**Kick-off: rice-seeding farm rover with a towed seed drum**

Our field research group needs small rovers that sow pre-germinated rice in test plots. We'll build 20 a year for our own trials, in our workshop and with local suppliers. Students will repair and alter them, so they must come apart with hand tools. Cost matters moderately: this is a middle-priced research tool.

**Sowing**
- Four rows a pass, 150 to 190 mm apart, with a hill of 4 to 10 grains every 180 to 240 mm.
- 0.4 kg of seed on board.
- Each row's rate is set by hand, can be found again, and can be shut. The drum must open for washing.
- No wheel may roll over sown hills, in this pass or the next.

**Ground and driving**
- Firm, drained soil. Wheels sink up to 10 mm, and nothing else may drag. Rolling drag is about a fifth of the weight.
- One side may stand 60 mm higher than the other, at the front and the back independently. Slopes reach 5 percent.
- At least 0.75 km/h on the level.
- Turns on a centre-line radius of 1 m.
- Two hours on a charge at an average of 24 W, from an 11.1 V lithium supply, which our chargers serve.

**Handling**
- At most 1,050 mm long, 900 mm wide and 350 mm high.
- At most 18 kg with seed. One person lifts it over bunds, holding whatever part of the frame is nearest.

**Control and safety**
- Started, stopped and steered by radio; it holds its heading between commands.
- It stops for an obstacle ahead and when the radio falls silent.
- A stop control, reached from above, cuts all drives.

**Environment**
- Outdoors, in mud, strong sun and rain. No immersion.

Processes and suppliers are open.

# The design

**What the plot asks of the machine**

At 18 kg the weight is 177 N. Rolling drag is a fifth of that, 35 N, and a 5 percent slope adds 9 N, so the wheels must pull 44 N.

Two load cases size the structure. The first is the whole weight on one wheel, doubled for shock: 350 N. The second is the lift over a bund by the front half, with the towed half hanging. I allow 7 kg, or 69 N, for that half with seed.

**Two driven wheels and a hitch that is stiff in pitch**

A four-wheeled, skid-steered tractor would stand by itself. But I estimate the two-wheeled rover at 15.1 kg empty, and two more wheel sets at 0.9 kg with motors at 0.43 kg bring it to 18.2 kg with seed, before brackets and bearings. So the tractor has two wheels and steers by their difference in speed.

Such a tractor needs something to hold it level. A ball hitch would need a caster in the soil as well. Without one, nothing would hold the tractor level against the 8 N m reaction of both motors at peak. I make the hitch free to swing and roll but stiff in pitch. The trailer wheels, 705 mm behind the drive axle, then take that reaction as 11 N.

On a 1 m radius the hitch angle is atan(132.5/1000) + asin(572/1009) = 42 degrees; the stops allow 65. With opposite sides raised 60 mm on tracks of 492 and 662 mm, the roll is 7.0 + 5.2 = 12.2 degrees; the stops allow 15. Each stop is a 6 mm spring pin in a 7.8 mm slot, too narrow for a finger.

**Wheel size sets the hill spacing**

The trailer's right wheel turns the drum directly, so spacing follows distance and no cable crosses the hitch. A drum motor would need a cable through both hitch motions and a speed signal. Seed lying 12 mm off centre asks about 0.05 N m, which a wheel carrying some 30 N can supply.

A 132 mm wheel and two outlets a row give 415/2 = 207 mm. A 150 mm wheel would give more clearance, but its 236 mm spacing passes the limit with 2 percent skid. Three outlets need at least a 172 mm wheel, and with drive wheels to match, the slope would take 1.9 N m of a 2 N m rating.

The rows lie at 85 and 255 mm each side of the middle. The trailer tyres run from 314 to 348 mm, between the outer row and the next pass's first row at 425 mm. The other trailer wheel idles on two acetal bushes, because both wheels fixed to one axle would scrub in turns.

**Metering in the pipe wall**

One 60 x 2 mm PVC pipe holds all four rows. Three loose discs and four spacer tubes divide it into equal chambers, 1.24 litres in all; half full is about 0.4 kg. Four separate drums would need eight ends and four drives to the axle.

Each row has two 11 mm seed holes in the thin wall, where tumbling seed sweeps across them. A printed nylon fitting slides over them as a shutter. The holes are 9 mm open at the normal setting, fully open 2 mm one way and shut 9 mm the other. At the 13 mm stop they are lapped by 4 mm. A scale engraved on the pipe makes a setting repeatable. A thumb screw locks the fitting through a curved aluminium shoe, so the point of the screw doesn't dent the PVC. A 30 mm capped port fills each row without moving its shutter.

One hub is pinned to the axle and the other slides, because PVC grows in the sun.

**Keeping bumps out of the gearboxes**

A wheel on the motor's 8 mm shaft, its tyre centred 30 mm out, would put 350 N x 30 mm = 10.5 N m into it, 209 MPa before its flat is counted. Instead each drive wheel sits on a 15 mm C45 stub shaft between two sealed self-aligning bearings. An Oldham coupling passes torque only and takes up the welded frame's scatter.

The motor is a 12 V, 36 mm planetary gearmotor. The slope asks 44 N x 0.066 m / 2 = 1.5 N m a wheel. I rate the drive at 2 N m and limit it to 4; the gearbox and the coupling are both rated at 3 and take more at peak. A nylon shroud, O-ring, V-ring and sealing grommets keep mud out.

The head's micro servo has 0.06 N m rated. Swinging a 0.1 kg head up to 300 degrees a second in 0.1 s asks under 0.01 N m.

**Frames from stock tube**

At 20 a year, tooling for the frame makes no sense. The rails and cross beam are 25 x 50 x 1.2 mm S235 tube, and the members and trailer arms are 30 mm square, all sawn, drilled, welded and painted. Block holes are drilled and hitch sleeves reamed after welding. Steel sleeves stop the screws from crushing the thin walls.

The lift case governs the hitch. At the spindle it is 69 N x 0.60 m = 41 N m, or 124 MPa in a 15 mm journal of S235, against a yield of 235. Doubled for a jerk, as for the wheels, it is 248, so the spindle must change to S355. The drawbar, 20 x 20 x 2 mm, sees about 70 MPa at its stop-pin hole. When the machine is lifted by the trailer instead, the tractor, about 8.8 kg or 86 N, hangs 0.54 m from the drawbar's foot: 47 N m, or about 65 MPa in the tube. At 65 degrees the tractor's rear corner reaches 300 sin 65 - 27.5 cos 65 = 260 mm behind the pin; the cross beam is 416 mm away.

Brackets, clevis, foot and deck are laser-cut. Shafts and bushes are turned, and bearing blocks milled. Housings are nylon powder prints, which need no moulds. Only the tyre has a mould, since 80 a year are alike.

**Power, leads and the stop button**

The battery is bought: 11.1 V, 6 Ah. Fuse, mushroom stop button and main switch stand upright in a box at the deck's rear left, and the stop cuts both wheels and the head. Supply leads run in laced pairs along the rear, away from the compass in the tray's front corner. When the rover is pushed its motors generate, so a chopper switches a 10 ohm resistor under the deck. The ranger looks 7 degrees down, and the lower edge of its beam meets the ground about 0.85 m ahead. Motor and encoder leads pass the deck in two grommets.

**Building and washing it**

Weld, ream, drill and paint the frames. Screw the shrouded motors to their brackets. Build each wheel set on the bench, lift it under its two members and drive four screws from above. Stack the drum on its axle, hang it under the trailer arms and join the hitch. Deck, tray, boards, head and battery follow from above. For washing, the trailer's block screws release the drum; with the free wheel, its collars, the bearing and block beside it, one hub and the pipe's screws off, the pipe slides free, as nothing inside is cemented.

**Against the brief**

- Quantity, 20 a year: met; only the tyre needs a mould. Cost: not costed; the pieces have to be priced before release.
- Rows: met, 170 mm at the normal setting. The spouts slide with the shutters, so the middle gap and the gap between passes can range from 152 to 188 mm. Hills: met on the straight, 207 mm without skid; curves are told of below.
- Grains a hill: to be tested; I estimate 5 to 8.
- Seed, 0.4 kg: met at half fill. Setting, shutting and washing: met.
- Sown hills: met along the rows but missed on the headland unless the rows are shut, as told below; the nearest tyre passes at least 57 mm from a row, and in the next pass 75 mm if that is steered true, which is to be tested. The drive wheels do run where the outer rows will fall, so that seed lands on pressed soil.
- Ground clearance: met on flat soil only. Spouts that reach 53 mm from the axle would clear by 13 mm, leaving 3 after 10 mm of sinkage, and clods would touch them. So the fittings' branches, spouts and thumb lips are kept short, and the thumb screws hang lowest, 44 mm from the axle. They clear by 22 mm, leaving 12 after sinkage; whether that clears the plot's clods is to be tested, and the seed may scatter more from such short spouts.
- Uneven sides: met, 12.2 of 15 degrees. Turning: met, 42 of 65 degrees.
- Slope: the motors pull 61 N at rated torque against 44. Grip is to be tested: at the estimated mass the plain tyres need a friction of 38/86 = 0.44.
- Speed: met by calculation at 11.1 V, 0.85 km/h at 1 N m a wheel, but missed near the end of a charge. At about 10 V it falls to just under 0.75, and the rain covers will add drag. The gearmotors need a ratio below 139:1, whose torque and current have to be worked out; to be tested at that voltage.
- Two hours: met by calculation, until the battery has aged to 80 percent of its capacity; then it is due for replacement. A 4.4 Ah pack would last 48.8 Wh / 24 W = 2.03 h, but only when new and fully used. With 80 percent of its capacity left and 90 percent of that used, the pack must hold 48 / (11.1 x 0.8 x 0.9) = 6.0 Ah. Six 3 Ah pouch cells, each about 5 x 50 x 90 mm, make a stack of 30 x 50 x 90, which fits a pack of 34 x 52 x 104 mm with its protection board. Its XT60 socket and 4-way balance plug must suit the group's chargers, which is still to be asked.
- Size: met. About 930 mm long (950 with the head turned), 800 wide and 295 high over the charging socket, which leaves 55 mm for its cover.
- Mass: stock sizes alone suggest 13.5 kg empty and the full list of pieces 15.1, so 15.5 with seed and before the rain covers; met, to be weighed.
- Lifting: the drawbar holds, at 140 MPa with the load doubled, but the spindle must first be of S355; the clevis, the drawbar's bolted foot and the welds are to be tested. So is the roll stop: with the trailer swung fully aside, its weight turns the hitch against that pin with 69 N x 0.57 m x sin 65 = 36 N m. That is 1.4 kN at 26 mm, or some 740 MPa in the hollow pin, 10 mm out from the rail; a jerk would bend it, so it needs a thicker, solid one in a wider slot.
- Hand tools: met, apart from bonded and welded joints. But a drive wheel comes out only once the deck is off, because the deck covers the inner blocks' screws.
- Radio, heading and obstacle stop: to be tested. Stop control: met.
- Sun and mud: not shown. The nylon prints need a coat against UV, and whether mud clogs the spouts is to be tested.
- Rain: missed as drawn, and to be tested once covered. The tray is open and drained, and its boards rely on varnish, which leaves the contacts in their plugs bare. The battery's plugs and charging socket are open to the rain as well. The tray needs a hood that lets the head and the ranger's lead turn through 180 degrees, and the battery and its plugs need a cover; the heat under both is to be tested too. The ranger's open cans take in rain as well, so it must give way to a sealed one, whose seat in the head has to be worked out and whose beam is to be checked against the ground.

There are two more weaknesses. There is no clutch, so the drum sows on the headland unless someone shuts the rows, and wheels can roll over those hills in the turns. So all four rows must be shut by hand before each turn and opened again after it, with the stop button pressed, at the price of a stop at each end of a pass. If the group won't work so, the drum needs a clutch. And one wheel meters all four rows, so spacing changes in curves: on a radius under about 4.1 m some row leaves the 180 to 240 mm. That stays open until the group says whether its plots have such curves; if so, the rows need separate drives.

The rain covers, the sealed ranger, the S355 spindle, the thicker roll stop pin, the faster gearmotors and the UV coat are not in the model that follows. Its release waits for them, for the prices and for the tests named above.

design.py (build123d, millimetres) builds the pieces and their assembly, and ends with product, the parts list, where each made piece names the folder of its shop programs. Its other words: bodies: what moves as one, the first standing still; joins: how the copies of a body hold; joints: a tree, each at 0 in the pose drawn; holds_by: the pair that keeps a setting, or hand, or load; lifted: off the floor for this move; stops: copies that meet at the end of a range; rolls: how it runs on the floor; cables: drawn only; order: each copy with the way it comes from, and how far; show: about six seconds of the product at work; along: threaded on before the wire is fixed; yearly: how many are made in a year; spec: the ratings, loads, sizes and flows of such a product; drives: what moves each axis; tools: tool points with their payload; tolerances: datums, sizes and fits that matter, by piece. Part 1 of 3:

FILE: design.py
"""Rice-seeding rover: a two-wheeled tractor that tows a four-row seed drum."""

from math import asin, cos, degrees, radians, sin, tan

from build123d import *


# Stock
RAIL_W, RAIL_H, SQUARE, TUBE_WALL, TUBE_R = 25, 50, 30, 1.2, 2
PLATE, BEND_R = 3, 3
CLEAR = {2: 2.4, 3: 3.4, 4: 4.5, 5: 5.5, 6: 6.6}  # clearance holes by screw size
PILOT = 2.3  # for ST2.9 tapping screws
SMALL_PILOT, SMALL_HOLE = 1.5, 2  # for ST1.9 tapping screws, and the holes that servo and ranger are sold with
CRUSH_D = 10  # sleeves that keep a bolt from crushing its tube
CRUSH_HOLE = CRUSH_D + 0.2
DRAIN_D, DRAIN_IN = 6, 7  # in the floor of each tube that is welded shut, this far from the weld

# Wheels: z runs from the dished face to the end of the hub
WHEEL_R, RIM_R, TYRE_W, TYRE_EDGE, RIM_W = 66, 52, 34, 4, 37
TYRE_SEAM_R, TYRE_SEAM = 61, 0.6
HUB_R, HUB_END, DISH_DEPTH, WHEEL_PIN_Z, PIN_D = 14, 49, 26, 43, 4
SHAFT_D, WHEEL_BORE, IDLER_BORE = 15, 15.03, 19
RIM = [(RIM_R - 0.5, 0), (RIM_R, 0.5), (RIM_R, RIM_W, 3), (HUB_R, RIM_W, 1), (HUB_R, HUB_END - 0.5), (HUB_R - 0.5, HUB_END)]
DISH = [(48, 0), (47, 1), (47, 8), (44, 8), (42, 16), (37, 16), (34, DISH_DEPTH)]

# Bearing blocks for sealed self-aligning bearings 2200-2RS, 10 x 30 x 14, which take 1.5 degrees of the frames' welding scatter
BEARING_BORE, BEARING_D, BEARING_W = 10, 30, 14
JOURNAL_D, PRESSED_D, SEAT_D = BEARING_BORE - 0.01, BEARING_BORE + 0.01, BEARING_D + 0.02  # g6 under an end screw, m5 where the ring is pressed on, G7
BLOCK_R, BLOCK_W, BLOCK_RISE, BLOCK_FOOT, BLOCK_FOOT_T, BLOCK_BOLTS = 17.5, 16, 20, 54, 5, 42
BLOCK_LIP_D, BLOCK_CORNER = 25, 3.5
FLOAT = 1.5  # one bearing of each shaft is bonded against its lip; the other slides in its block, this far from the lip
JOURNAL_L, END_SCREW, END_TAP, END_DRILL, END_CORE, END_WASHER_T = BEARING_W - 0.5, 5, 11, 14, 4.2, 1.2
FRAME_TOP = WHEEL_R + BLOCK_RISE + SQUARE

# Tractor: x forward from the axle, y to the left
TRACTOR_W, TRACTOR_L, VENT_X, VENT_D = 600, 210, -65, 4
BAY = TRACTOR_L - 2 * RAIL_W
RAIL_X = (TRACTOR_L - RAIL_W) / 2
END_MEMBER_Y, INNER_MEMBER_Y = (TRACTOR_W - SQUARE) / 2, 195
DRIVE_BLOCK, INNER_BLOCK = END_MEMBER_Y - BLOCK_W / 2, INNER_MEMBER_Y + BLOCK_W / 2  # their mouths face the wheel
DRIVE_WHEEL = 263
STUB_AT = INNER_BLOCK + FLOAT
STUB_SPAN, STUB_PIN_Z = DRIVE_BLOCK - STUB_AT, DRIVE_WHEEL - WHEEL_PIN_Z - STUB_AT
STUB_END_D, STUB_END_L, STUB_FLAT, STUB_FLAT_L = BEARING_BORE, 29.5, 4.5, 12
MOTOR_FACE, MOTOR_D, MOTOR_LEN, MOTOR_CIRCLE, MOTOR_BOSS, MOTOR_BOSS_H = 142, 36, 110, 28, 22, 2  # 36 mm planetary gearmotor
MOTOR_SHAFT, MOTOR_SHAFT_L, MOTOR_FLAT, MOTOR_TAP_L = 8, 20, 3, 6
MOTOR_PILOT = MOTOR_BOSS + 0.4
BRACKET_TOP, BRACKET_FLANGE, BRACKET_FOOT, BRACKET_DROP = 38, 25, 50, 24  # measured from the axle
COUPLING_D, COUPLING_HUB_L, DISC_T, TONGUE_W, TONGUE_H, CLAMP_X, CLAMP_SEAT = 25, 10, 12, 6, 4, -8.5, 4  # Oldham coupling
DISC_AT = MOTOR_FACE + MOTOR_SHAFT_L + 0.5
SHROUD_BORE, SHROUD_L, SHROUD_WALL, SHROUD_SCREWS = MOTOR_D + 1.5, MOTOR_LEN + 6, 2.5, 54
SEAL_CORD, SEAL_SEAT_D, SEAL_SEAT_L = 2.5, MOTOR_D + 4, 3.4  # O-ring 36 x 2.5, squeezed by a fifth
LEAD_HOLE, LEAD_X, MOTOR_LEAD, ENCODER_LEAD = 10, 9, 3.6, 3
SET_SCREW_L = 6
DECK_REAR, DECK_FRONT, DECK_W, DECK_T, DECK_CORNER, DECK_BOLT_Y, SPACER_H = -110, 155, 400, 5, 3, 165, 4
DECK_TOP = FRAME_TOP + SPACER_H + DECK_T
DECK_BOLTS = [(x, y) for x in (-RAIL_X, RAIL_X) for y in (-DECK_BOLT_Y, DECK_BOLT_Y)]
GROMMET_HOLE, GROMMETS = 14, [(22, -88), (-10, 114)]
RESISTOR_AT, RESISTOR, RESISTOR_FOOT, RESISTOR_HOLES = (48, -30), (14.2, 27.3, 14.8), (28, 2), [(-9.9, -9.15), (9.9, 9.15)]  # 25 W case under the deck, which cools it
RESISTOR_SCREWS = [(RESISTOR_AT[0] - x, RESISTOR_AT[1] + y) for x, y in RESISTOR_HOLES]

# Hitch: an upright pin to steer about and a lengthwise spindle to roll about, stiff in pitch
HITCH_BACK, HITCH_SWING, HITCH_ROLL, HITCH_PIN_D = 19, 65, 15, 10
CLEVIS_W, CLEVIS_WIDE, CLEVIS_TAPER, SLEEVE_D, SLEEVE_H, SLEEVE_BORE, HITCH_FLANGE = 40, 72, 8, 25, 40, 14, 1.5
HITCH_Z = FRAME_TOP - RAIL_H / 2
STOP_R, STOP_PIN_D, STOP_SLOT_W = 26, 6, 7.8  # each stop is a spring pin in a slot that clears its sprung end and the weldments' scatter, and is too narrow for a finger
SWING_PIN_L, ROLL_PIN_L = 28, 40
SWIVEL_D, SWIVEL_L, SWIVEL_PROUD = 25, 50, 3.5
SPINDLE_FLANGE, SPIGOT_D, SPINDLE_THREAD, SPINDLE_PITCH, SPINDLE_THREAD_L, SPINDLE_RELIEF = 32, 10, 10, 1.5, 16, 2.5

# Trailer: x forward from the back of the cross beam
BEAM_L, ARM_L, AXLE_X = 800, 167, -130
DRAWBAR, DRAWBAR_WALL, DRAWBAR_R, DRAWBAR_L, DRAWBAR_SHORT, DRAWBAR_VENT_X = 20, 2, 3, 412, 8.5, 360
FOOT_L, FOOT_H, FOOT_T, FOOT_BOLTS = 140, 44, 4, (-58, -22, 22, 58)
AXLE_BLOCK = (BEAM_L - SQUARE - BLOCK_W) / 2
AXLE_SHOULDERS = (AXLE_BLOCK, AXLE_BLOCK - FLOAT)  # near, far
TRAILER_WHEEL = 314
BUSH_FLANGE, BUSH_L, COLLAR_D, COLLAR_W, END_PLAY = 2, 10, 28, 9, 0.3

SPINDLE_SHOULDER = PLATE + SWIVEL_L + 2 * BUSH_FLANGE + END_PLAY
SWIVEL_AT = HITCH_BACK + PLATE + BUSH_FLANGE
REAR_RAIL_AT = SWIVEL_AT + SWIVEL_PROUD

# Each fitting is a shutter that slides toward the drum's middle: the seed holes are 11 wide at -2, 9 as drawn and shut at 9, and at the stop, 13, they are lapped by 4.
# A row is filled through a cap of its own, at any setting and without moving the shutter.
ROWS, ROW_PITCH, FITTING_D, FITTING_L, FITTING_GAP, FITTING_BEAD = 4, 170, 68, 90, 0.3, 6
PIPE_D, PIPE_WALL, PIPE_END = 60, 2, 312
ROW_Z = [(k - (ROWS - 1) / 2) * ROW_PITCH for k in range(ROWS)]
ROW_OUT = [1 if z > 0 else -1 for z in ROW_Z]
BRANCH_D, BRANCH_OUT, BRANCH_OFFSET, BRANCH_BORE, LIP_ANGLE, LIP_OUT = 30, 37, 8, 20, 159, 43  # short, so that the thumb screws hang lowest
SPOUT_D, SPOUT_L, SPOUT_H, SPOUT_MOUTH = 24.5, 4, 3, 14
SEED_HOLE, SEED_OPENING, SHUTTER_LAP = 11, 9, 4
SHUTTER_BACK, SHUTTER_TRAVEL = SEED_HOLE - SEED_OPENING, SEED_OPENING + SHUTTER_LAP
SEED_ANGLE = degrees(asin(BRANCH_OFFSET / (PIPE_D / 2)))
SEED_Z = [z + out * ((BRANCH_BORE + SEED_HOLE) / 2 - SEED_OPENING) for z, out in zip(ROW_Z, ROW_OUT)]
MID_TRAVEL_Z = [z - out * (SHUTTER_TRAVEL - SHUTTER_BACK) / 2 for z, out in zip(ROW_Z, ROW_OUT)]
PORT_D, PORT_Z, PORT_SEAT, PORT_BOSS, PORT_PANEL, PORT_RELIEF = 30, -8, 37, 38, 3, 33  # the filling port on the fitting's underside
WINDOW_L, WINDOW_Z = 42, [z + PORT_Z for z in MID_TRAVEL_Z]  # under the port, and covered by the fitting over all its travel
GUIDE_AT, GUIDE_W, GUIDE_L = 26, 3.5, SHUTTER_BACK + SHUTTER_TRAVEL + 3  # the slot for the M3 guide screw
GUIDE_Z = [z + GUIDE_AT for z in MID_TRAVEL_Z]
SCALE_FLAT, SCALE_SUNK, TICK_ANGLE, TICK_DEPTH = 14, 0.4, 60, 0.2  # the fitting's outer end reads the opening on a millimetre scale
TICK_L, LONG_TICK_L, LONG_TICK_EVERY, SCALE_ZERO = 4, 7, 5, FITTING_L / 2 - SEED_OPENING
SCALE_Z = [z + out * (SCALE_ZERO + SEED_HOLE / 2) for z, out in zip(ROW_Z, ROW_OUT)]
TICKS = [(z + out * (SCALE_ZERO + mm), TICK_L if mm % LONG_TICK_EVERY else LONG_TICK_L) for z, out in zip(ROW_Z, ROW_OUT) for mm in range(SEED_HOLE + 1)]
INSERT_SEAT, INSERT_BOSS, THUMB_Z, THUMB_ANGLE, THUMB_BOSS, THUMB_L = 36, 9, 34, -12, 38, 8
SHOE_W, SHOE_T, SHOE_ARC, SHOE_BACKING, SHOE_BACKING_ARC = 16, 2, 60, 36.5, 70  # spreads the thumb screw's force over the pipe
DRUM_BORE, PLUG_L, DRUM_FLANGE, DRUM_FLANGE_T, DRUM_BOSS, DRUM_PIN_Z = 15.2, 18, 66, 3, 14, 9
PLUG_D, LOCK_IN, LOCK_DEPTH, LOCK_ANGLE = PIPE_D - 2 * PIPE_WALL - 0.4, 6, 9, 120  # two screws hold each hub in the pipe
DIVIDER_D, DIVIDER_BORE, DIVIDER_T, SPACER_D, SPACER_WALL, SPACER_PLAY = PIPE_D - 2 * PIPE_WALL - 1, 15.5, 4, 20, 2, 0.4  # stacked on the axle between the hubs
CHAMBER_PITCH = (2 * (PIPE_END - PLUG_L) + DIVIDER_T) / ROWS
SPACER_L = CHAMBER_PITCH - DIVIDER_T - SPACER_PLAY
SPACER_Z = [(k - (ROWS - 1) / 2) * CHAMBER_PITCH for k in range(ROWS)]
DIVIDER_Z = [z + CHAMBER_PITCH / 2 for z in SPACER_Z[:-1]]

# Tray and what stands in it, in the tractor's x and y
TRAY_AT, TRAY_L, TRAY_W, TRAY_H, TRAY_R = (65, 18), 182, 166, 26, 26
TRAY_RIM, TRAY_RIM_H, TRAY_STEP, TRAY_WALL, TRAY_FLOOR = 8, 6, 2, 2.4, 2.5
FLOOR_Z = DECK_TOP + TRAY_FLOOR
BOSS_H, BOSS_D, STAND_FOOT, PCB_T, PCB_CORNER = 8.5, 7, 3, 1.6, 2
CONTROLLER_AT, CONTROLLER_SIZE, CONTROLLER_HOLES = (66, -12), (80, 76), (71, 67)
CONVERTER_AT, CONVERTER_SIZE, CONVERTER_HOLES, CONVERTER_EAR = (42, 52), (46, 27, 14), 55, 2
COMPASS_AT, COMPASS_UP, COMPASS_SIZE, COMPASS_HOLE, COMPASS_PILOT = (126, 70), 17, (24.6, 18.6), 2.7, 1.7  # CMPS12, in the corner farthest from the motors' current
COMPASS_HOLES = [(-7, -6.8), (9.8, 6.8)]
ANTENNA_AT, ANTENNA_SHELF, SMA_D, SMA_L, SMA_NUT, ANTENNA_D, ANTENNA_L = (52, 82), 16, 6.35, 9.5, (8, 2), 10, 50  # SMA bulkhead, 1/4-36
DRIVER_STAND_AT, DRIVER_STAND_W, DRIVER_STAND_H, DRIVER_STAND_L = (-12, -5), 86, 54, 38
DRIVER_SIZE, DRIVER_HOLES, DRIVER_OUT, DRIVER_UP = (80, 42), (72, 34), 10, 27.5
DRIVER_STAND_SCREWS = [(33, -30), (33, 30)]
POD_D, POD_L, POD_Y, POD_TAB_W, POD_TAB_T, BUZZER_POD_X, START_POD_X = 19, 36, -67, 12, 3.5, 53, 112
POD_TAIL, POD_TAIL_W = [(0, 0), (-44, 0), (-44, 2), (-7, 4.2)], 8
BUTTON_D, BUZZER_D, BUZZER_L = 16, 15, 20
POD_SCREW_Y = TRAY_AT[1] - TRAY_W / 2 + 6
STRAP_W, STRAP_T, STRAP_Y = 10, 1, (-26, 62)
TRAY_DRAINS_Y = (14, 30)
# Sockets on the boards: JST series, ways, x, y and turn on the board
PITCHES, VH_PIN_HOLE = {"PH": 2, "EH": 2.5, "XH": 2.5, "VH": 3.96}, 1.7
PLUG_H, PLUG_DEEP = {"PH": 8, "EH": 8.1, "XH": 9.8, "VH": 16.5}, {"PH": 4.5, "EH": 3.8, "XH": 5.7, "VH": 8}
DRIVER_SOCKETS = {"J1": ("VH", 4, -9, 14, 0), "J2": ("VH", 2, -24, 12, 0), "J3": ("VH", 2, 24, 12, 0), "J4": ("XH", 6, 0, -16, 0), "J5": ("EH", 2, -35, 7.5, 90)}
CONTROLLER_SOCKETS = {"J1": ("XH", 2, -24, 32, 0), "J2": ("XH", 6, -34, 2, 90), "J3": ("PH", 4, -20, -32, 0), "J4": ("PH", 4, -10, 32, 0),
                      "J5": ("XH", 3, 34, 18, 90), "J6": ("PH", 4, 34, 0, 90), "J7": ("PH", 2, -34, 20, 90), "J8": ("PH", 3, -34, -20, 90),
                      "J9": ("PH", 5, -1, 13, 270), "J10": ("EH", 3, 34, -23, 90)}
RADIO_AT, RADIO_SIZE, RADIO_H, RADIO_SOCKET = (20, -23.2), (13.2, 27.4), 6, (3, -11.5)  # HC-12 and its U.FL socket

# Battery
BOX_AT, BOX_SIZE, BOX_ROOM, BOX_FLOOR, BOX_SCREW_Y = (-63, 14), (44, 122, 66), (35.4, 105.4), 6, 35
BOX_SLOT_X, BOX_SLOT_W, BOX_SCREW_SEAT, WAVE_T = -12, 10, 3, 0.5
PACK = (34, 104, 52)
BAR_W, BAR_L, BAR_T, BAR_SCREWS, PAD_T = 30, 120, 2, 114, 4
PACK_Z = BOX_FLOOR + 0.75 * PAD_T
RIBBON_W, RIBBON_T, RIBBON_R, RIBBON_END = 15, 0.5, 1, 12

# Fuse, stop button and main switch, upright on the open rear left of the deck
STOP_BOX_AT, STOP_BOX, STOP_BOX_WALL, STOP_BOX_R, STOP_BOX_SCREWS, STOP_BOX_NOTCH = (-31, 157), (66, 58, 42), 2.5, 7, 70, (16, 8)
STOP_AT, FUSE_AT, SWITCH_AT = (15, 0), (-17, 14), (-17, -12)
MUSHROOM_D, FUSE_D, FUSE_CAP_D, FUSE_CAP_H, SWITCH_L, START_L = 30, 12, 14, 14, 34, 28

# Pan servo and head
PAN_AT, SERVO_BODY, SERVO_OFFSET, SERVO_LUGS, SERVO_LUG_Z, SERVO_LUG_T = (118, 16), (12, 23, 23), 5.5, 28, 18.5, 2.5  # MG90S
SERVO_Z, HORN_Z, HORN_D, HORN_T, HORN_HOLES, SERVO_STAND_SCREWS = 132.5, 162, 20, 4, 14, 52
SPLINE_D, SPLINE_H, SERVO_LEAD_Z, SERVO_PLAY, SERVO_STAND_W = 4.8, 2.5, 4, 0.7, 17
SERVO_LEAD, SERVO_SILL, SERVO_SLOT_H = (5, 3, 2.4), 2.5, 7.5  # the lead's moulded sleeve, the sill that the case is lifted over, and the lead's slot
HEAD, HEAD_WALL, HEAD_TILT, NECK_D, NECK_H = (30, 120, 60), 2, 7, 22, 15
HEAD_BACK = -HEAD[0] / 2 + 2.4
HEAD_SCREWS = [(y, z) for y in (-54.5, 54.5) for z in (6.5, 54.5)]
RANGER_X, RANGER_Z, CAN_D, CAN_L, CAN_PITCH, RANGER_HOLES = 4, 41, 16, 12, 26, [(-20.5, -8), (20.5, 8)]  # HC-SR04
RANGER_DIP = 2 * HEAD_TILT  # inside the head it looks 7 degrees below level, so that its 15 degree beam meets the ground 0.85 m ahead
HEAD_LEAD_D, HEAD_LEAD_Z, HOOD = 13, 10, (25, 84, 19)
BAND_W, BAND_T, BAND_FRONT, BAND_BACK, BAND_Z = 12, 0.5, 34, 16, (18, 37)

TRAY_SCREWS = [(DRIVER_STAND_AT[0] + x, DRIVER_STAND_AT[1] + y) for x, y in DRIVER_STAND_SCREWS]
TRAY_SCREWS += [(PAN_AT[0], PAN_AT[1] + SERVO_OFFSET + s * SERVO_STAND_SCREWS / 2) for s in (-1, 1)]
BOX_SCREWS = [(BOX_AT[0], BOX_AT[1] + s * BOX_SCREW_Y) for s in (-1, 1)]
BOX_SCREWS += [(STOP_BOX_AT[0], STOP_BOX_AT[1] + s * STOP_BOX_SCREWS / 2) for s in (-1, 1)]

YAW, NOSE_DOWN, DRUM_TURN, PAN = -62, 3, 4, 22

LOW, HIGH = (Align.CENTER, Align.CENTER, Align.MIN), (Align.CENTER, Align.CENTER, Align.MAX)

# Half sections of the turned pieces, (radius, z) or (radius, z, corner radius)
JOURNAL = [(SHAFT_D / 2, -0.5), (SHAFT_D / 2 - 0.5, 0), (JOURNAL_D / 2, 0, 0.3), (JOURNAL_D / 2, JOURNAL_L - 0.6), (JOURNAL_D / 2 - 0.6, JOURNAL_L)]
END_HOLE = [(END_SCREW / 2, JOURNAL_L), (END_SCREW / 2, JOURNAL_L - END_TAP), (END_CORE / 2, JOURNAL_L - END_TAP), (END_CORE / 2, JOURNAL_L - END_DRILL),
            (0, JOURNAL_L - END_DRILL - END_CORE / 2 / tan(radians(70)))]
STUB_END = [(STUB_END_D / 2 - 0.6, -STUB_END_L), (STUB_END_D / 2 - 0.01, 0.6 - STUB_END_L), (STUB_END_D / 2 - 0.01, -BEARING_W - 1), (PRESSED_D / 2, -BEARING_W),
            (PRESSED_D / 2, 0, 0.3), (SHAFT_D / 2 - 0.5, 0), (SHAFT_D / 2, 0.5)]
SPINDLE_TIP = SPINDLE_SHOULDER + SPINDLE_THREAD_L
SPINDLE_BACK = [(SPIGOT_D / 2 - 0.6, -2.5), (SPIGOT_D / 2 - 0.15, -2), (SPIGOT_D / 2 - 0.15, 0), (SPINDLE_FLANGE / 2, 0)]
SPINDLE_BODY = [(SPINDLE_FLANGE / 2, PLATE), (SHAFT_D / 2, PLATE, 0.5), (SHAFT_D / 2, SPINDLE_SHOULDER - 0.5), (SHAFT_D / 2 - 0.5, SPINDLE_SHOULDER)]
SPINDLE_NECK = [(SPINDLE_THREAD / 2 - 1.1, SPINDLE_SHOULDER), (SPINDLE_THREAD / 2 - 1.1, SPINDLE_SHOULDER + SPINDLE_RELIEF), (SPINDLE_THREAD / 2, SPINDLE_SHOULDER + SPINDLE_RELIEF)]
SPINDLE_END = [(SPINDLE_THREAD / 2, SPINDLE_TIP - 1.2), (SPINDLE_THREAD / 2 - 1.2, SPINDLE_TIP)]
SPOUT_SHANK = [(SPOUT_D / 2 - 0.5, -SPOUT_L), (SPOUT_D / 2, 0.5 - SPOUT_L), (SPOUT_D / 2, 0)]
SPOUT_NOSE = [(SPOUT_D / 2 - 1.5, 0), (SPOUT_D / 2 - 1.5, 2), (SPOUT_MOUTH / 2 + 1.2, SPOUT_H)]
SPOUT_FUNNEL = [(BRANCH_BORE / 2, -SPOUT_L), (SPOUT_MOUTH / 2, 2)]
DRUM_HUB_OUTSIDE = [(PLUG_D / 2 - 1, -PLUG_L), (PLUG_D / 2, 1 - PLUG_L), (PLUG_D / 2, 0), (DRUM_FLANGE / 2, 0), (DRUM_FLANGE / 2, DRUM_FLANGE_T), (HUB_R, DRUM_FLANGE_T, 1),
                    (HUB_R, DRUM_BOSS - 0.5), (HUB_R - 0.5, DRUM_BOSS)]
RINGS = {  # outside, bore, length, chamfer
    "sleeve": (SLEEVE_D, SLEEVE_BORE, SLEEVE_H, 0.5), "swivel": (SWIVEL_D - 0.2, IDLER_BORE, SWIVEL_L, 0.4),
    "block sleeve": (CRUSH_D, CLEAR[5], SQUARE - TUBE_WALL, 0.2), "foot sleeve": (CRUSH_D, CLEAR[6], RAIL_W - TUBE_WALL, 0.2),
    "collar": (COLLAR_D, WHEEL_BORE, COLLAR_W, 0.5), "divider": (DIVIDER_D, DIVIDER_BORE, DIVIDER_T, 0.4)}
BUSHES = {  # bore, outside (0.08 tight; the flanges are shut in), length, flange, its thickness
    "hitch": (HITCH_PIN_D + 0.2, SLEEVE_BORE + 0.08, 14, 22, HITCH_FLANGE), "wheel": (DRUM_BORE, IDLER_BORE + 0.08, BUSH_L, 26, BUSH_FLANGE)}
DECK_POST = (CLEAR[5], CRUSH_D, RAIL_H - TUBE_WALL, 14, SPACER_H)


def outline(points, plane=Plane.XY):
    """A sketch through points; a third number rounds that corner."""
    with BuildSketch() as shape:
        with BuildLine():
            Polyline(*[p[:2] for p in points], close=True)
        make_face()
        for x, y, radius in (p for p in points if len(p) == 3):
            fillet(shape.vertices().sort_by_distance((x, y, 0))[0], radius)
    return plane * shape.sketch


def turned(points):
    with BuildPart() as piece:
        revolve(outline(points, Plane.XZ), Axis.Z)
    return piece.part


def shifted(points, z, way=1):
    return [(p[0], z + way * p[1], *p[2:]) for p in points]


def grid(size):
    return [(x * size[0] / 2, y * size[1] / 2) for x in (-1, 1) for y in (-1, 1)]


def tube(w, h, wall, length, corner=TUBE_R):
    """Rectangular tube along x, about its middle."""
    with BuildPart() as piece:
        with BuildSketch(Plane.YZ):
            RectangleRounded(w, h, corner)
            RectangleRounded(w - 2 * wall, h - 2 * wall, corner - wall, mode=Mode.SUBTRACT)
        extrude(amount=length / 2, both=True)
    return piece.part


def folded(points, thickness, radius):
    """The section of a bent strip: its middle line, the corners bent to an inside radius."""
    with BuildSketch() as section:
        with BuildLine():
            FilletPolyline(*points, radius=radius + thickness / 2)
        trace(line_width=thickness)
    return section.sketch.clean()


# ---------------------------------------------------------------- frames

def make_rail():
    with BuildPart() as rail:
        add(tube(RAIL_W, RAIL_H, TUBE_WALL, TRACTOR_W))
        with GridLocations(2 * DECK_BOLT_Y, 0, 2, 1):
            Hole(CLEAR[5] / 2)
            Cylinder(CRUSH_HOLE / 2, RAIL_H, align=LOW, mode=Mode.SUBTRACT)
    return rail.part


def make_rear_rail():
    """Bored for the swivel's sleeve and for the pin that stops the roll"""
    with BuildPart() as rail:
        add(make_rail())
        with Locations(Plane.XZ):
            Hole(SWIVEL_D / 2)
            with Locations((STOP_R, 0)):
                Hole(STOP_PIN_D / 2)
    return rail.part


MEMBER_DRAINS = [s * (BAY / 2 - DRAIN_IN) for s in (-1, 1)]


def make_end_member():
    """One on each side of a drive wheel. It drains at both ends."""
    with BuildPart() as member:
        add(tube(SQUARE, SQUARE, TUBE_WALL, BAY))
        with GridLocations(BLOCK_BOLTS, 0, 2, 1):
            Hole(CLEAR[5] / 2)
            Cylinder(CRUSH_HOLE / 2, SQUARE, align=HIGH, mode=Mode.SUBTRACT)
        with Locations((VENT_X, 0, SQUARE / 2)):
            Hole(VENT_D / 2, 2 * TUBE_WALL)  # vents the tube for welding
        with Locations(*[(x, 0, -SQUARE / 2) for x in MEMBER_DRAINS]):
            Cylinder(DRAIN_D / 2, 4 * TUBE_WALL, mode=Mode.SUBTRACT)
    return member.part


BRACKET_LINE = [(PLATE / 2, -BRACKET_DROP), (PLATE / 2, BRACKET_TOP - PLATE / 2), (BRACKET_FLANGE, BRACKET_TOP - PLATE / 2)]
BRACKET_WEB = [(-BRACKET_FOOT / 2, -BRACKET_DROP), (BRACKET_FOOT / 2, -BRACKET_DROP), (BAY / 2, 6), (BAY / 2, BRACKET_TOP), (-BAY / 2, BRACKET_TOP), (-BAY / 2, 6)]
MOTOR_SCREWS = [(MOTOR_CIRCLE / 2 * cos(radians(a)), MOTOR_CIRCLE / 2 * sin(radians(a))) for a in range(45, 360, 90)]
SHROUD_EARS = [(s * SHROUD_SCREWS / 2, 0) for s in (-1, 1)]


def make_motor_bracket():
    """Spans the rails."""
    with BuildPart() as bracket:
        extrude(Plane.ZY * folded(BRACKET_LINE, PLATE, BEND_R), amount=BAY / 2, both=True)
        extrude(outline(BRACKET_WEB), amount=BRACKET_FLANGE, both=True, mode=Mode.INTERSECT)
        Hole(MOTOR_PILOT / 2)
        with Locations(*MOTOR_SCREWS, *SHROUD_EARS):
            Hole(CLEAR[3] / 2)
    return bracket.part


CLEVIS_LINE = [(x, s * (RAIL_H - PLATE) / 2) for x, s in ((-CLEVIS_WIDE / 2, -1), (HITCH_BACK - PLATE / 2, -1), (HITCH_BACK - PLATE / 2, 1), (-CLEVIS_W / 2, 1))]
CLEVIS_FLAT = RAIL_H / 2 - PLATE - BEND_R  # the back is flat this far above and below its middle


def stop_slot(direction, swing):
    """An arc about the origin, whose ends the stop pin meets at swing to each side of direction."""
    half = swing - degrees((STOP_SLOT_W - STOP_PIN_D) / 2 / STOP_R)
    with BuildSketch() as slot:
        with BuildLine(mode=Mode.PRIVATE):
            arc = CenterArc((0, 0), STOP_R, direction - half, 2 * half)
        SlotArc(arc, STOP_SLOT_W)
    return slot.sketch


def make_hitch_clevis():
    """About the pivot. The spindle is welded to its back; the wide lower leg stops the swing, and the back the roll."""
    with BuildPart() as clevis:
        extrude(Plane.XZ * folded(CLEVIS_LINE, PLATE, BEND_R), amount=CLEVIS_WIDE / 2, both=True)
        side = [(CLEVIS_WIDE / 2, -RAIL_H), (CLEVIS_WIDE / 2, CLEVIS_FLAT - CLEVIS_TAPER), (CLEVIS_W / 2, CLEVIS_FLAT), (CLEVIS_W / 2, RAIL_H)]
        extrude(outline(side + [(-y, z) for y, z in side[::-1]], Plane.YZ), amount=CLEVIS_WIDE, both=True, mode=Mode.INTERSECT)
        for width, way in ((CLEVIS_W, 1), (CLEVIS_WIDE, -1)):
            with BuildSketch():
                Rectangle(width, 2 * width, align=(Align.MAX, Align.CENTER))
                Circle(width / 2, mode=Mode.SUBTRACT)
            extrude(amount=way * RAIL_H, mode=Mode.SUBTRACT)
        Hole(HITCH_PIN_D / 2)
        extrude(stop_slot(180, HITCH_SWING), amount=RAIL_H, dir=(0, 0, -1), mode=Mode.SUBTRACT)
        extrude(Plane.YZ * stop_slot(0, HITCH_ROLL), amount=HITCH_BACK, both=True, mode=Mode.SUBTRACT)
        with Locations(Plane.YZ):
            Hole(SPIGOT_D / 2)
    return clevis.part


def make_hitch_spindle():
    """z = 0 on the clevis's back."""
    return turned([(0, SPINDLE_BACK[0][1]), *SPINDLE_BACK, *SPINDLE_BODY, *SPINDLE_NECK, *SPINDLE_END, (0, SPINDLE_TIP)])


def make_cross_beam():
    with BuildPart() as beam:
        add(tube(RAIL_W, RAIL_H, TUBE_WALL, BEAM_L))
        with Locations(Plane.XZ), Locations(*[(x, 0) for x in FOOT_BOLTS]):
            Hole(CLEAR[6] / 2)
            Cylinder(CRUSH_HOLE / 2, RAIL_W, align=LOW, mode=Mode.SUBTRACT)
    return beam.part


ARM_HOLES = [AXLE_X + ARM_L / 2 + s * BLOCK_BOLTS / 2 for s in (-1, 1)]
ARM_DRAIN = ARM_L / 2 - DRAIN_IN


def make_trailer_arm():
    """Open behind; it drains at its low end, by the cross beam."""
    with BuildPart() as arm:
        add(tube(SQUARE, SQUARE, TUBE_WALL, ARM_L))
        with Locations(*[(x, 0) for x in ARM_HOLES]):
            Hole(CLEAR[5] / 2)
            Cylinder(CRUSH_HOLE / 2, SQUARE, align=HIGH, mode=Mode.SUBTRACT)
        with Locations((ARM_DRAIN, 0, -SQUARE / 2)):
            Cylinder(DRAIN_D / 2, 4 * TUBE_WALL, mode=Mode.SUBTRACT)
    return arm.part


def make_drawbar():
    """From its bevelled foot at x = 0 to the notch that takes the hitch sleeve."""
    with BuildPart() as bar:
        with Locations((DRAWBAR_L / 2 - DRAWBAR_SHORT, 0)):
            add(tube(DRAWBAR, DRAWBAR, DRAWBAR_WALL, DRAWBAR_L, DRAWBAR_R))
        split(bisect_by=Plane.YZ.rotated((0, NOSE_DOWN, 0)))
        with Locations((DRAWBAR_L, 0)):
            Hole(SLEEVE_D / 2)
        with Locations((DRAWBAR_L - STOP_R, 0)):
            Hole(STOP_PIN_D / 2)
        with Locations((DRAWBAR_VENT_X, 0, -DRAWBAR / 2)):
            Cylinder(VENT_D / 2, 4 * DRAWBAR_WALL, mode=Mode.SUBTRACT)  # vent and drain
    return bar.part


def make_drawbar_foot():
    with BuildPart() as foot:
        with BuildSketch():
            RectangleRounded(FOOT_L, FOOT_H, 5)
            with Locations(*[(x, 0) for x in FOOT_BOLTS]):
                Circle(CLEAR[6] / 2, mode=Mode.SUBTRACT)
        extrude(amount=FOOT_T)
    return foot.part


def make_deck():
    with BuildPart() as deck:
        with BuildSketch():
            with Locations(((DECK_FRONT + DECK_REAR) / 2, 0)):
                RectangleRounded(DECK_FRONT - DECK_REAR, DECK_W, DECK_CORNER)
        extrude(amount=DECK_T)
        with Locations(*DECK_BOLTS):
            Hole(CLEAR[5] / 2)
        with Locations(*GROMMETS):
            Hole(GROMMET_HOLE / 2)
        with Locations(*TRAY_SCREWS, *BOX_SCREWS):
            Hole(2)  # tapped M4
        with Locations(*RESISTOR_SCREWS):
            Hole(1.5)  # tapped M3
    return deck.part


# ---------------------------------------------------------------- running gear

def ring(outside, bore, length, edge):
    with BuildPart() as piece:
        Cylinder(outside / 2, length, align=LOW)
        Hole(bore / 2)
        chamfer(piece.edges().filter_by(GeomType.CIRCLE), edge)
    return piece.part


def bush(bore, outside, length, flange, thickness):
    """The flange stands on z = 0, the shank points down."""
    with BuildPart() as piece:
        Cylinder(outside / 2, length, align=HIGH)
        chamfer(piece.edges().sort_by(Axis.Z)[0], 0.5)
        Cylinder(flange / 2, thickness, align=LOW)
        Hole(bore / 2)
        chamfer(piece.faces().sort_by(Axis.Z)[-1].inner_wires()[0].edges(), 0.5)
    return piece.part


def make_hitch_sleeve():
    return ring(*RINGS["sleeve"])


def make_swivel_sleeve():
    """Welded through both walls of the rear rail"""
    return ring(*RINGS["swivel"])


def make_deck_post():
    """Its flange carries the deck; its shank stands on the rail's floor."""
    return bush(*DECK_POST)


def make_block_sleeve():
    return ring(*RINGS["block sleeve"])


def make_foot_sleeve():
    return ring(*RINGS["foot sleeve"])


def make_row_divider():
    """Keeps each row's seed to itself"""
    return ring(*RINGS["divider"])


def make_row_spacer():
    """A length of 20 mm conduit on the axle."""
    with BuildPart() as spacer:
        Cylinder(SPACER_D / 2, SPACER_L)
        Hole(SPACER_D / 2 - SPACER_WALL)
    return spacer.part


def make_hitch_bush():
    return bush(*BUSHES["hitch"])


def make_wheel_bush():
    """Two carry the idler wheel, and two the hitch's spindle."""
    return bush(*BUSHES["wheel"])


def make_collar():
    with BuildPart() as collar:
        add(ring(*RINGS["collar"]))
        with Locations(Plane.YZ), Locations((0, COLLAR_W / 2)):
            Cylinder(2.5, COLLAR_D, align=LOW, mode=Mode.SUBTRACT)  # tapped M5
    return collar.part


def wheel_section(bore):
    r = bore / 2
    return RIM + [(r + 0.5, HUB_END), (r, HUB_END - 0.5), (r, DISH_DEPTH + 0.5), (r + 0.5, DISH_DEPTH)] + DISH[::-1]


def make_wheel_centre():
    with BuildPart() as centre:
        add(turned(wheel_section(WHEEL_BORE)))
        with Locations(Plane.YZ), Locations((0, WHEEL_PIN_Z)):
            Hole(PIN_D / 2)
    return centre.part


def make_idler_centre():
    """Bored for bushes, so that the trailer can turn"""
    return turned(wheel_section(IDLER_BORE))


def make_tyre():
    with BuildPart() as tyre:
        Cylinder(WHEEL_R, TYRE_W, align=LOW)
        fillet(tyre.edges().filter_by(GeomType.CIRCLE), TYRE_EDGE)
        Hole(RIM_R + 0.05)
        seam = [(TYRE_SEAM_R - TYRE_SEAM, 0), (TYRE_SEAM_R + TYRE_SEAM, 0), (TYRE_SEAM_R, TYRE_SEAM)]
        for z, inward in ((0, 1), (TYRE_W, -1)):
            revolve(outline(shifted(seam, z, inward), Plane.XZ), Axis.Z, mode=Mode.SUBTRACT)  # where the tread meets the sidewall
    return tyre.part


def make_bearing_block():
    """Hangs under a tube; the bearing goes in from z = 0, toward the lip."""
    with BuildPart() as block:
        with BuildSketch() as side:
            Circle(BLOCK_R)
            Rectangle(2 * BLOCK_R, BLOCK_RISE, align=(Align.CENTER, Align.MIN))
            with Locations((0, BLOCK_RISE)):
                Rectangle(BLOCK_FOOT, BLOCK_FOOT_T, align=(Align.CENTER, Align.MAX))
            fillet([v for v in side.vertices() if abs(v.X) < BLOCK_R + 1 and 1 < v.Y < BLOCK_RISE - 1], BLOCK_CORNER)
        extrude(amount=BLOCK_W)
        Hole(BLOCK_LIP_D / 2)
        Cylinder(SEAT_D / 2, BEARING_W, align=LOW, mode=Mode.SUBTRACT)
        chamfer(block.faces().sort_by(Axis.Z)[0].inner_wires()[0].edges(), 0.5)
        with Locations(Plane.XZ), Locations((0, BLOCK_W / 2)), GridLocations(BLOCK_BOLTS, 0, 2, 1):
            Hole(2.5)  # tapped M5
    return block.part


def make_stub_shaft():
    """Runs in a bearing on each side of its wheel; z = 0 at the inner bearing's shoulder."""
    with BuildPart() as shaft:
        add(turned([(0, -STUB_END_L), *STUB_END, *shifted(JOURNAL + END_HOLE, STUB_SPAN)]))
        with Locations((STUB_FLAT, 0, STUB_FLAT_L - STUB_END_L)):
            Box(SHAFT_D, SHAFT_D, STUB_END_L, align=(Align.MIN, Align.CENTER, Align.MAX), mode=Mode.SUBTRACT)
        with Locations(Plane.YZ), Locations((0, STUB_PIN_Z)):
            Hole(PIN_D / 2)
    return shaft.part


def make_motor_shroud():
    """Shuts motor and encoder in against mud and water."""
    bore, seat = SHROUD_BORE / 2, SEAL_SEAT_D / 2
    with BuildPart() as shroud:
        Cylinder(bore + SHROUD_WALL, SHROUD_L + SHROUD_WALL, align=HIGH)
        fillet(shroud.edges().sort_by(Axis.Z)[0], 2)
        with BuildSketch():
            Circle(seat + SHROUD_WALL)
            SlotCenterToCenter(SHROUD_SCREWS, BOSS_D + 1)
        extrude(amount=-9)
        Cylinder(bore, SHROUD_L, align=HIGH, mode=Mode.SUBTRACT)
        add(turned([(0, 0), (seat + 0.5, 0), (seat, -0.8), (seat, -SEAL_SEAT_L), (0, -SEAL_SEAT_L)]), mode=Mode.SUBTRACT)
        with Locations(*SHROUD_EARS):
            Hole(PILOT / 2)
        with GridLocations(2 * LEAD_X, 0, 2, 1):
            Hole(LEAD_HOLE / 2)
    return shroud.part


AXLE_PINS = (PIPE_END + DRUM_PIN_Z, TRAILER_WHEEL + WHEEL_PIN_Z)


def make_axle():
    near, far = AXLE_SHOULDERS
    with BuildPart() as axle:
        add(turned([*shifted((JOURNAL + END_HOLE)[::-1], -far, -1), *shifted(JOURNAL + END_HOLE, near)]))
        with Locations(Plane.YZ), Locations(*[(0, z) for z in AXLE_PINS]):
            Hole(PIN_D / 2)
    return axle.part


# ---------------------------------------------------------------- seed drum

BRANCHES = [Rot(0, 0, turn) * Pos(BRANCH_OUT, BRANCH_OFFSET) * Rot(0, 90, 0) for turn in (0, 180)]
SHOE = Pos(0, 0, THUMB_Z) * Rot(0, 0, THUMB_ANGLE)
THUMB_SEAT = SHOE * Pos(THUMB_BOSS, 0) * Rot(0, 90, 0)
GUIDE_SEAT, PORT = (Pos(0, -r, z) * Rot(90, 0, 0) for r, z in ((INSERT_SEAT, GUIDE_AT), (PORT_SEAT, PORT_Z)))


def sector(half, arc):
    """Part of a ring about z, with its middle on x; half: the upper half of its section."""
    with BuildPart() as piece:
        revolve(outline(half + shifted(half[::-1], 0, -1), Plane.XZ.rotated((0, 0, -arc / 2))), Axis.Z, arc)
    return piece.part


def make_drum_fitting():
    """A shutter on the 60 mm pipe, with two outlet branches, a filling port and a pointed lip by which the thumb slides it."""
    mouth, bore, pocket = FITTING_L / 2, PIPE_D / 2 + FITTING_GAP, SHOE_W / 2 + FITTING_GAP
    with BuildPart() as fitting:
        Cylinder(FITTING_D / 2, FITTING_L)
        chamfer(fitting.edges().filter_by(GeomType.CIRCLE), 0.8)
        with Locations((0, 0, FITTING_BEAD - mouth)):
            add(turned([(FITTING_D / 2 - 0.6, 0), (FITTING_D / 2 + 0.4, -1), (FITTING_D / 2 + 0.4, 1)]), mode=Mode.SUBTRACT)
        with Locations(*BRANCHES):
            Cylinder(BRANCH_D / 2, BRANCH_OUT, align=HIGH)
        chamfer([e for f in fitting.faces().filter_by(Axis.X) for e in f.edges()], 0.8)
        with BuildSketch(Plane.YZ.rotated((0, 0, LIP_ANGLE)).offset(FITTING_D / 2 - 3)):
            RectangleRounded(7, 22, 2)
        with BuildSketch(Plane.YZ.rotated((0, 0, LIP_ANGLE)).offset(LIP_OUT)):
            RectangleRounded(2, 8, 0.8)
        loft()
        with Locations(PORT):
            Cylinder(PORT_BOSS / 2, PORT_SEAT / 2, align=HIGH)
        with Locations(SHOE):
            add(sector([(FITTING_D / 2 - 1, pocket + 2), (SHOE_BACKING, pocket)], SHOE_BACKING_ARC))
        with Locations(THUMB_SEAT, GUIDE_SEAT):
            Cylinder(INSERT_BOSS / 2, 5, align=HIGH)
            CounterBoreHole(CLEAR[3] / 2, 2, 4.5, 8)  # for M3 inserts
        half = [(bore, mouth - 0.8), (bore + 0.8, mouth), (0, mouth)]
        add(turned(shifted(half[::-1], 0, -1) + half), mode=Mode.SUBTRACT)
        with Locations(*BRANCHES):
            CounterBoreHole(BRANCH_BORE / 2, SPOUT_D / 2 + 0.15, SPOUT_L, BRANCH_OUT - BRANCH_D / 2)
        with Locations(SHOE):
            add(sector([(bore - 1, pocket), (bore + SHOE_T, pocket)], SHOE_ARC + 5), mode=Mode.SUBTRACT)
        with Locations(PORT):
            half = [(PORT_D / 2 + 0.5, 0), (PORT_D / 2, -0.5), (PORT_D / 2, -PORT_PANEL), (PORT_RELIEF / 2, -PORT_PANEL), (PORT_RELIEF / 2, -PORT_SEAT / 2)]
            add(turned([(0, 0), *half, (0, -PORT_SEAT / 2)]), mode=Mode.SUBTRACT)
    return fitting.part


def make_clamp_shoe():
    """Lies captive in the fitting's pocket, between thumb screw and pipe."""
    return sector([(PIPE_D / 2, SHOE_W / 2), (PIPE_D / 2 + SHOE_T, SHOE_W / 2)], SHOE_ARC)


def make_seed_spout():
    """Gathers the few grains that have passed the seed hole into one hill."""
    return turned(SPOUT_SHANK + SPOUT_NOSE + [(SPOUT_MOUTH / 2, SPOUT_H)] + SPOUT_FUNNEL[::-1])


def make_drum_pipe():
    """Its seed holes lie in the thin wall, where the tumbling seed sweeps across them."""
    with BuildPart() as pipe:
        Cylinder(PIPE_D / 2, 2 * PIPE_END, rotation=(0, 0, 45))
        Hole(PIPE_D / 2 - PIPE_WALL)
        with Locations(Plane.YZ.rotated((0, 0, SEED_ANGLE))), Locations(*[(0, z) for z in SEED_Z]):
            Hole(SEED_HOLE / 2)
        with BuildSketch(Plane.XZ):
            with Locations(*[(0, z) for z in WINDOW_Z]):
                SlotOverall(WINDOW_L, PORT_D, rotation=90)
            with Locations(*[(0, z) for z in GUIDE_Z]):
                SlotOverall(GUIDE_L, GUIDE_W, rotation=90)
        extrude(amount=PIPE_D, mode=Mode.SUBTRACT)
        with Locations(*[(0, -PIPE_D / 2, z) for z in SCALE_Z]):
            Box(PIPE_D, 2 * SCALE_SUNK, SCALE_FLAT, mode=Mode.SUBTRACT)
        flank = TICK_DEPTH * tan(radians(TICK_ANGLE / 2))
        for length in (TICK_L, LONG_TICK_L):
            with BuildSketch(Plane.YZ), Locations(*[(SCALE_SUNK - PIPE_D / 2, z) for z, size in TICKS if size == length]):
                Polygon((TICK_DEPTH, 0), (0, flank), (0, -flank), align=None)
            extrude(amount=length / 2, both=True, mode=Mode.SUBTRACT)
        with Locations(Plane.YZ.rotated((0, 0, LOCK_ANGLE))), GridLocations(0, 2 * (PIPE_END - LOCK_IN), 1, 2):
            Hole(CLEAR[3] / 2)
    return pipe.part


def make_drum_hub():
    r = DRUM_BORE / 2
    with BuildPart() as hub:
        add(turned(DRUM_HUB_OUTSIDE + [(r + 0.5, DRUM_BOSS), (r, DRUM_BOSS - 0.5), (r, 0.5 - PLUG_L), (r + 0.5, -PLUG_L)]))
        with Locations(Plane.YZ), Locations((0, DRUM_PIN_Z)):
            Hole(PIN_D / 2)
        with PolarLocations(PLUG_D / 2, 2, LOCK_ANGLE), Locations(Pos(0, 0, -LOCK_IN) * Rot(0, 90, 0)):
            Hole(PILOT / 2, LOCK_DEPTH)
    return hub.part

# ---------------------------------------------------------------- tray, battery box and head

def make_tray():
    """Stands on z = 0 in the tractor's x and y."""
    front = TRAY_AT[0] + TRAY_L / 2
    bosses = [(CONTROLLER_AT[0] + x, CONTROLLER_AT[1] + y) for x, y in grid(CONTROLLER_HOLES)]
    bosses += [(CONVERTER_AT[0] + s * CONVERTER_HOLES / 2, CONVERTER_AT[1]) for s in (-1, 1)]
    pods = [(x, POD_SCREW_Y) for x in (BUZZER_POD_X, START_POD_X)]
    with BuildPart() as tray:
        for step, z in ((0, TRAY_H - TRAY_RIM_H), (TRAY_STEP, TRAY_H - TRAY_RIM_H / 2)):  # the rim is a flange with a lip on it
            with BuildSketch(Plane.XY.offset(z)), Locations(TRAY_AT):
                RectangleRounded(TRAY_L - 2 * step, TRAY_W - 2 * step, TRAY_R - step)
            extrude(amount=TRAY_RIM_H / 2)
            fillet(tray.faces().sort_by(Axis.Z)[-1].edges(), 1.2)
        with BuildSketch(), Locations(TRAY_AT):
            RectangleRounded(TRAY_L - 2 * TRAY_RIM, TRAY_W - 2 * TRAY_RIM, TRAY_R - TRAY_RIM)
        extrude(amount=TRAY_H)
        fillet(tray.faces().sort_by(Axis.Z)[0].edges(), 2)
        inset = TRAY_RIM + TRAY_WALL
        with BuildSketch(Plane.XY.offset(TRAY_FLOOR)), Locations(TRAY_AT):
            RectangleRounded(TRAY_L - 2 * inset, TRAY_W - 2 * inset, TRAY_R - inset)
        extrude(amount=TRAY_H, mode=Mode.SUBTRACT)
        with Locations(*[(x, y, TRAY_FLOOR) for x, y in bosses]):
            Cylinder(BOSS_D / 2, BOSS_H, align=LOW)
            with Locations((0, 0, BOSS_H)):
                Hole(PILOT / 2, BOSS_H + 0.5)
        with Locations((*COMPASS_AT, TRAY_FLOOR)), Locations(*COMPASS_HOLES):
            Cone(BOSS_D / 2, 2.5, COMPASS_UP, align=LOW)
            with Locations((0, 0, COMPASS_UP)):
                Hole(COMPASS_PILOT / 2, 6.5)
        with BuildSketch(Plane.XY.offset(TRAY_H)), Locations(ANTENNA_AT):
            Circle(ANTENNA_SHELF / 2)
            Rectangle(ANTENNA_SHELF, TRAY_AT[1] + TRAY_W / 2 - TRAY_RIM - ANTENNA_AT[1], align=(Align.CENTER, Align.MIN))
            Circle(SMA_D / 2 + 0.15, mode=Mode.SUBTRACT)
        extrude(amount=-TRAY_WALL)
        with Locations(*[(x, y, TRAY_H) for x, y in pods]):
            Hole(PILOT / 2, TRAY_RIM_H + 1)
        with Locations(*TRAY_SCREWS):
            Hole(CLEAR[4] / 2)
        with Locations(Plane.YZ.offset(front)), Locations(*[(y, TRAY_H / 2) for y in TRAY_DRAINS_Y]):
            Hole(2.5, inset + 1)
        with Locations(*[(TRAY_AT[0] + x, TRAY_AT[1] + TRAY_W / 2 - inset, TRAY_FLOOR) for x in (-50, 50)]):
            Box(8, 4 * TRAY_WALL, 3, align=LOW, mode=Mode.SUBTRACT)  # rain runs out here
    return tray.part


def make_driver_stand():
    """Holds the driver board upright; x = 0 is its back."""
    back = (Align.MIN, Align.CENTER, Align.MIN)
    with BuildPart() as stand:
        Box(STAND_FOOT, DRIVER_STAND_W, DRIVER_STAND_H, align=back)
        fillet(stand.edges().filter_by(Axis.X).group_by(Axis.Z)[-1], 4)
        Box(DRIVER_STAND_L, DRIVER_STAND_W, STAND_FOOT, align=back)
        for y in (-DRIVER_STAND_W / 2, DRIVER_STAND_W / 2 - 2):
            gusset = [(STAND_FOOT, STAND_FOOT), (DRIVER_STAND_L / 2, STAND_FOOT), (STAND_FOOT, DRIVER_UP)]
            extrude(outline(gusset, Plane.XZ.offset(-y)), amount=2, dir=(0, 1, 0))
        with Locations(Plane.YZ), Locations((0, DRIVER_UP)), Locations(*grid(DRIVER_HOLES)):
            Cylinder(BOSS_D / 2, DRIVER_OUT, align=LOW)
            Hole(PILOT / 2)
        with Locations(*DRIVER_STAND_SCREWS):
            Hole(CLEAR[4] / 2)
    return stand.part


def make_servo_stand():
    """Open in front: the servo slides in over a low sill and drops behind it, while its lead runs into a slot under the screw at that end."""
    top, floor, wide = SERVO_Z + SERVO_LUG_Z - FLOOR_Z, SERVO_Z - FLOOR_Z - 1, SERVO_BODY[0] + SERVO_PLAY
    with BuildPart() as stand:
        with BuildSketch():
            SlotCenterToCenter(SERVO_STAND_SCREWS, SERVO_STAND_W, rotation=90)
        extrude(amount=STAND_FOOT)
        with BuildSketch():
            RectangleRounded(SERVO_STAND_W, SERVO_LUGS + 10, 1.5)
        extrude(amount=top)
        with Locations((0, 0, floor)):
            Box(wide, SERVO_BODY[1] + SERVO_PLAY, top, align=LOW, mode=Mode.SUBTRACT)
        with Locations((-SERVO_LEAD[0] / 2 - SERVO_PLAY, 0, SERVO_Z + SERVO_SILL - FLOOR_Z)):
            Box(SERVO_STAND_W, SERVO_BODY[1] + SERVO_PLAY, top, align=(Align.MIN, Align.CENTER, Align.MIN), mode=Mode.SUBTRACT)
            Box(SERVO_STAND_W, SERVO_LUGS, SERVO_SLOT_H, align=(Align.MIN, Align.MAX, Align.MIN), mode=Mode.SUBTRACT)
        with Locations((0, 0, top)), GridLocations(0, SERVO_LUGS, 1, 2):
            Hole(SMALL_PILOT / 2, 5.5)
        with GridLocations(0, SERVO_STAND_SCREWS, 1, 2):
            Hole(CLEAR[4] / 2)
    return stand.part


def pod(bore):
    """A short tube along x that lies on the deck, half under the tray's rim, and hooks over it."""
    screw, rim = POD_SCREW_Y - POD_Y, TRAY_AT[1] - TRAY_W / 2 - POD_Y - 0.5
    with BuildPart() as piece:
        with Locations(Plane.YZ), Locations((0, POD_D / 2)):
            Cylinder(POD_D / 2, POD_L)
        chamfer(piece.edges().filter_by(GeomType.CIRCLE), 0.4)
        Box(POD_L - 4, 8, 2, align=LOW)
        top, back = TRAY_H + POD_TAB_T, rim - POD_TAB_T
        tab = [(back, POD_D / 2), (rim, POD_D / 2), (rim, TRAY_H), (screw + 4.5, TRAY_H), (screw + 4.5, top), (back, top, 3)]
        extrude(outline(tab, Plane.YZ), amount=POD_TAB_W / 2, both=True)
        with Locations(Plane.YZ), Locations((0, POD_D / 2)):
            Hole(bore / 2)
        with Locations((0, screw, top)):
            Hole(CLEAR[3] / 2, POD_TAB_T)
    return piece.part


def make_start_pod():
    return pod(BUTTON_D + 0.3)


def make_buzzer_pod():
    with BuildPart() as piece:
        add(pod(BUZZER_D + 0.3))
        extrude(outline(POD_TAIL, Plane.YZ), amount=POD_TAIL_W / 2, both=True)  # a tail that steadies it on the deck
    return piece.part


def make_stop_box():
    """Carries the fuse, the stop button and the main switch where a hand reaches them from above"""
    length, width, height = STOP_BOX
    with BuildPart() as box:
        with BuildSketch():
            RectangleRounded(length, width, STOP_BOX_R)
        extrude(amount=height)
        fillet(box.faces().sort_by(Axis.Z)[-1].edges(), 1.5)
        with BuildSketch():
            SlotCenterToCenter(STOP_BOX_SCREWS, 11, rotation=90)
        extrude(amount=BOX_SCREW_SEAT)
        with BuildSketch():
            RectangleRounded(length - 2 * STOP_BOX_WALL, width - 2 * STOP_BOX_WALL, STOP_BOX_R - STOP_BOX_WALL)
        extrude(amount=height - STOP_BOX_WALL, mode=Mode.SUBTRACT)
        with Locations(STOP_AT, SWITCH_AT):
            Hole(BUTTON_D / 2 + 0.2)
        with Locations(FUSE_AT):
            Hole(FUSE_D / 2 + 0.2)
        with GridLocations(0, STOP_BOX_SCREWS, 1, 2):
            Hole(CLEAR[4] / 2)
        with Locations((SWITCH_AT[0], -width / 2)):
            Box(STOP_BOX_NOTCH[0], 4 * STOP_BOX_WALL, STOP_BOX_NOTCH[1], align=LOW, mode=Mode.SUBTRACT)  # both pairs of leads pass here
    return box.part


STRAP_X = TRAY_AT[0] + TRAY_L / 2 + STRAP_T / 2
STRAP_LINE = [(-10, TRAY_H + STRAP_T / 2), (0, TRAY_H + STRAP_T / 2), (0, -DECK_T - STRAP_T / 2), (-20, -DECK_T - STRAP_T / 2)]
BAND_LINE = [(HEAD[0] / 2 + BAND_T / 2, BAND_FRONT), (HEAD[0] / 2 + BAND_T / 2, 0), (-HEAD[0] / 2 - BAND_T / 2, 0), (-HEAD[0] / 2 - BAND_T / 2, BAND_BACK)]
STRAP_R, BAND_R = 1, 1


def make_tray_strap():
    with BuildPart() as strap:
        extrude(folded(STRAP_LINE, STRAP_T, STRAP_R), amount=STRAP_W / 2, both=True)
    return strap.part


def make_head_band():
    """A self-adhesive strip round one end of the head, over its seam."""
    with BuildPart() as band:
        extrude(folded(BAND_LINE, BAND_T, BAND_R), amount=BAND_W / 2, both=True)
    return band.part


def make_battery_box():
    w, l, h = BOX_SIZE
    with BuildPart() as box:
        with BuildSketch():
            RectangleRounded(w, l, 3)
        extrude(amount=h)
        with BuildSketch(Plane.XY.offset(20), Plane.XY.offset(42)):
            RectangleRounded(w + 2, l + 2, 3)
            RectangleRounded(w - 2, l - 2, 2, mode=Mode.SUBTRACT)
        extrude(amount=2, mode=Mode.SUBTRACT)
        with Locations((0, 0, BOX_FLOOR)):
            Box(*BOX_ROOM, h, align=LOW, mode=Mode.SUBTRACT)
            Box(BOX_ROOM[0] / 2 + RIBBON_T, RIBBON_W + 3, h, align=(Align.MAX, Align.CENTER, Align.MIN), mode=Mode.SUBTRACT)  # room for the ribbon
        with Locations((0, 0, h - BAR_T)):
            Box(BAR_W + 0.6, l, h, align=LOW, mode=Mode.SUBTRACT)
            with GridLocations(0, BAR_SCREWS, 1, 2):
                Hole(2, 6)  # for M3 inserts
        with Locations((BOX_SLOT_X, 0, 26)):
            Box(BOX_SLOT_W, l, h, align=LOW, mode=Mode.SUBTRACT)  # the leads leave here
        with Locations((0, 0, BOX_FLOOR)), GridLocations(0, 2 * BOX_SCREW_Y, 1, 2):
            CounterBoreHole(CLEAR[4] / 2, 5, BOX_FLOOR - BOX_SCREW_SEAT)
        with Locations(Plane.XZ), Locations((0, BOX_FLOOR + 2)):
            Hole(2)  # drains
    return box.part


def make_battery_bar():
    with BuildPart() as bar:
        with BuildSketch():
            RectangleRounded(BAR_W, BAR_L, 2)
            with GridLocations(0, BAR_SCREWS, 1, 2):
                Circle(CLEAR[3] / 2, mode=Mode.SUBTRACT)
        extrude(amount=BAR_T)
    return bar.part


PAD = (BAR_W - 4, PACK[1] - 14)


def make_battery_pad():
    """Squeezed by a quarter, above and below the battery"""
    with BuildPart() as pad:
        with BuildSketch():
            RectangleRounded(*PAD, 2)
        extrude(amount=PAD_T)
    return pad.part


RIBBON_X, RIBBON_Z = -(PACK[0] + RIBBON_T) / 2, (PACK[2] + RIBBON_T / 2, -RIBBON_T / 2)
RIBBON_LINE = [(RIBBON_END, RIBBON_Z[0]), (RIBBON_X, RIBBON_Z[0]), (RIBBON_X, RIBBON_Z[1]), (RIBBON_END, RIBBON_Z[1])]


def make_battery_ribbon():
    """Stuck to the battery's underside and back."""
    with BuildPart() as ribbon:
        extrude(folded(RIBBON_LINE, RIBBON_T, RIBBON_R), amount=RIBBON_W / 2, both=True)
    return ribbon.part


HEAD_BOX = Pos(0, 0, NECK_H) * Rot(0, -HEAD_TILT, 0)
RANGER_SEAT = Pos(RANGER_X, 0, RANGER_Z) * Rot(0, RANGER_DIP, 0) * Plane.YZ.location
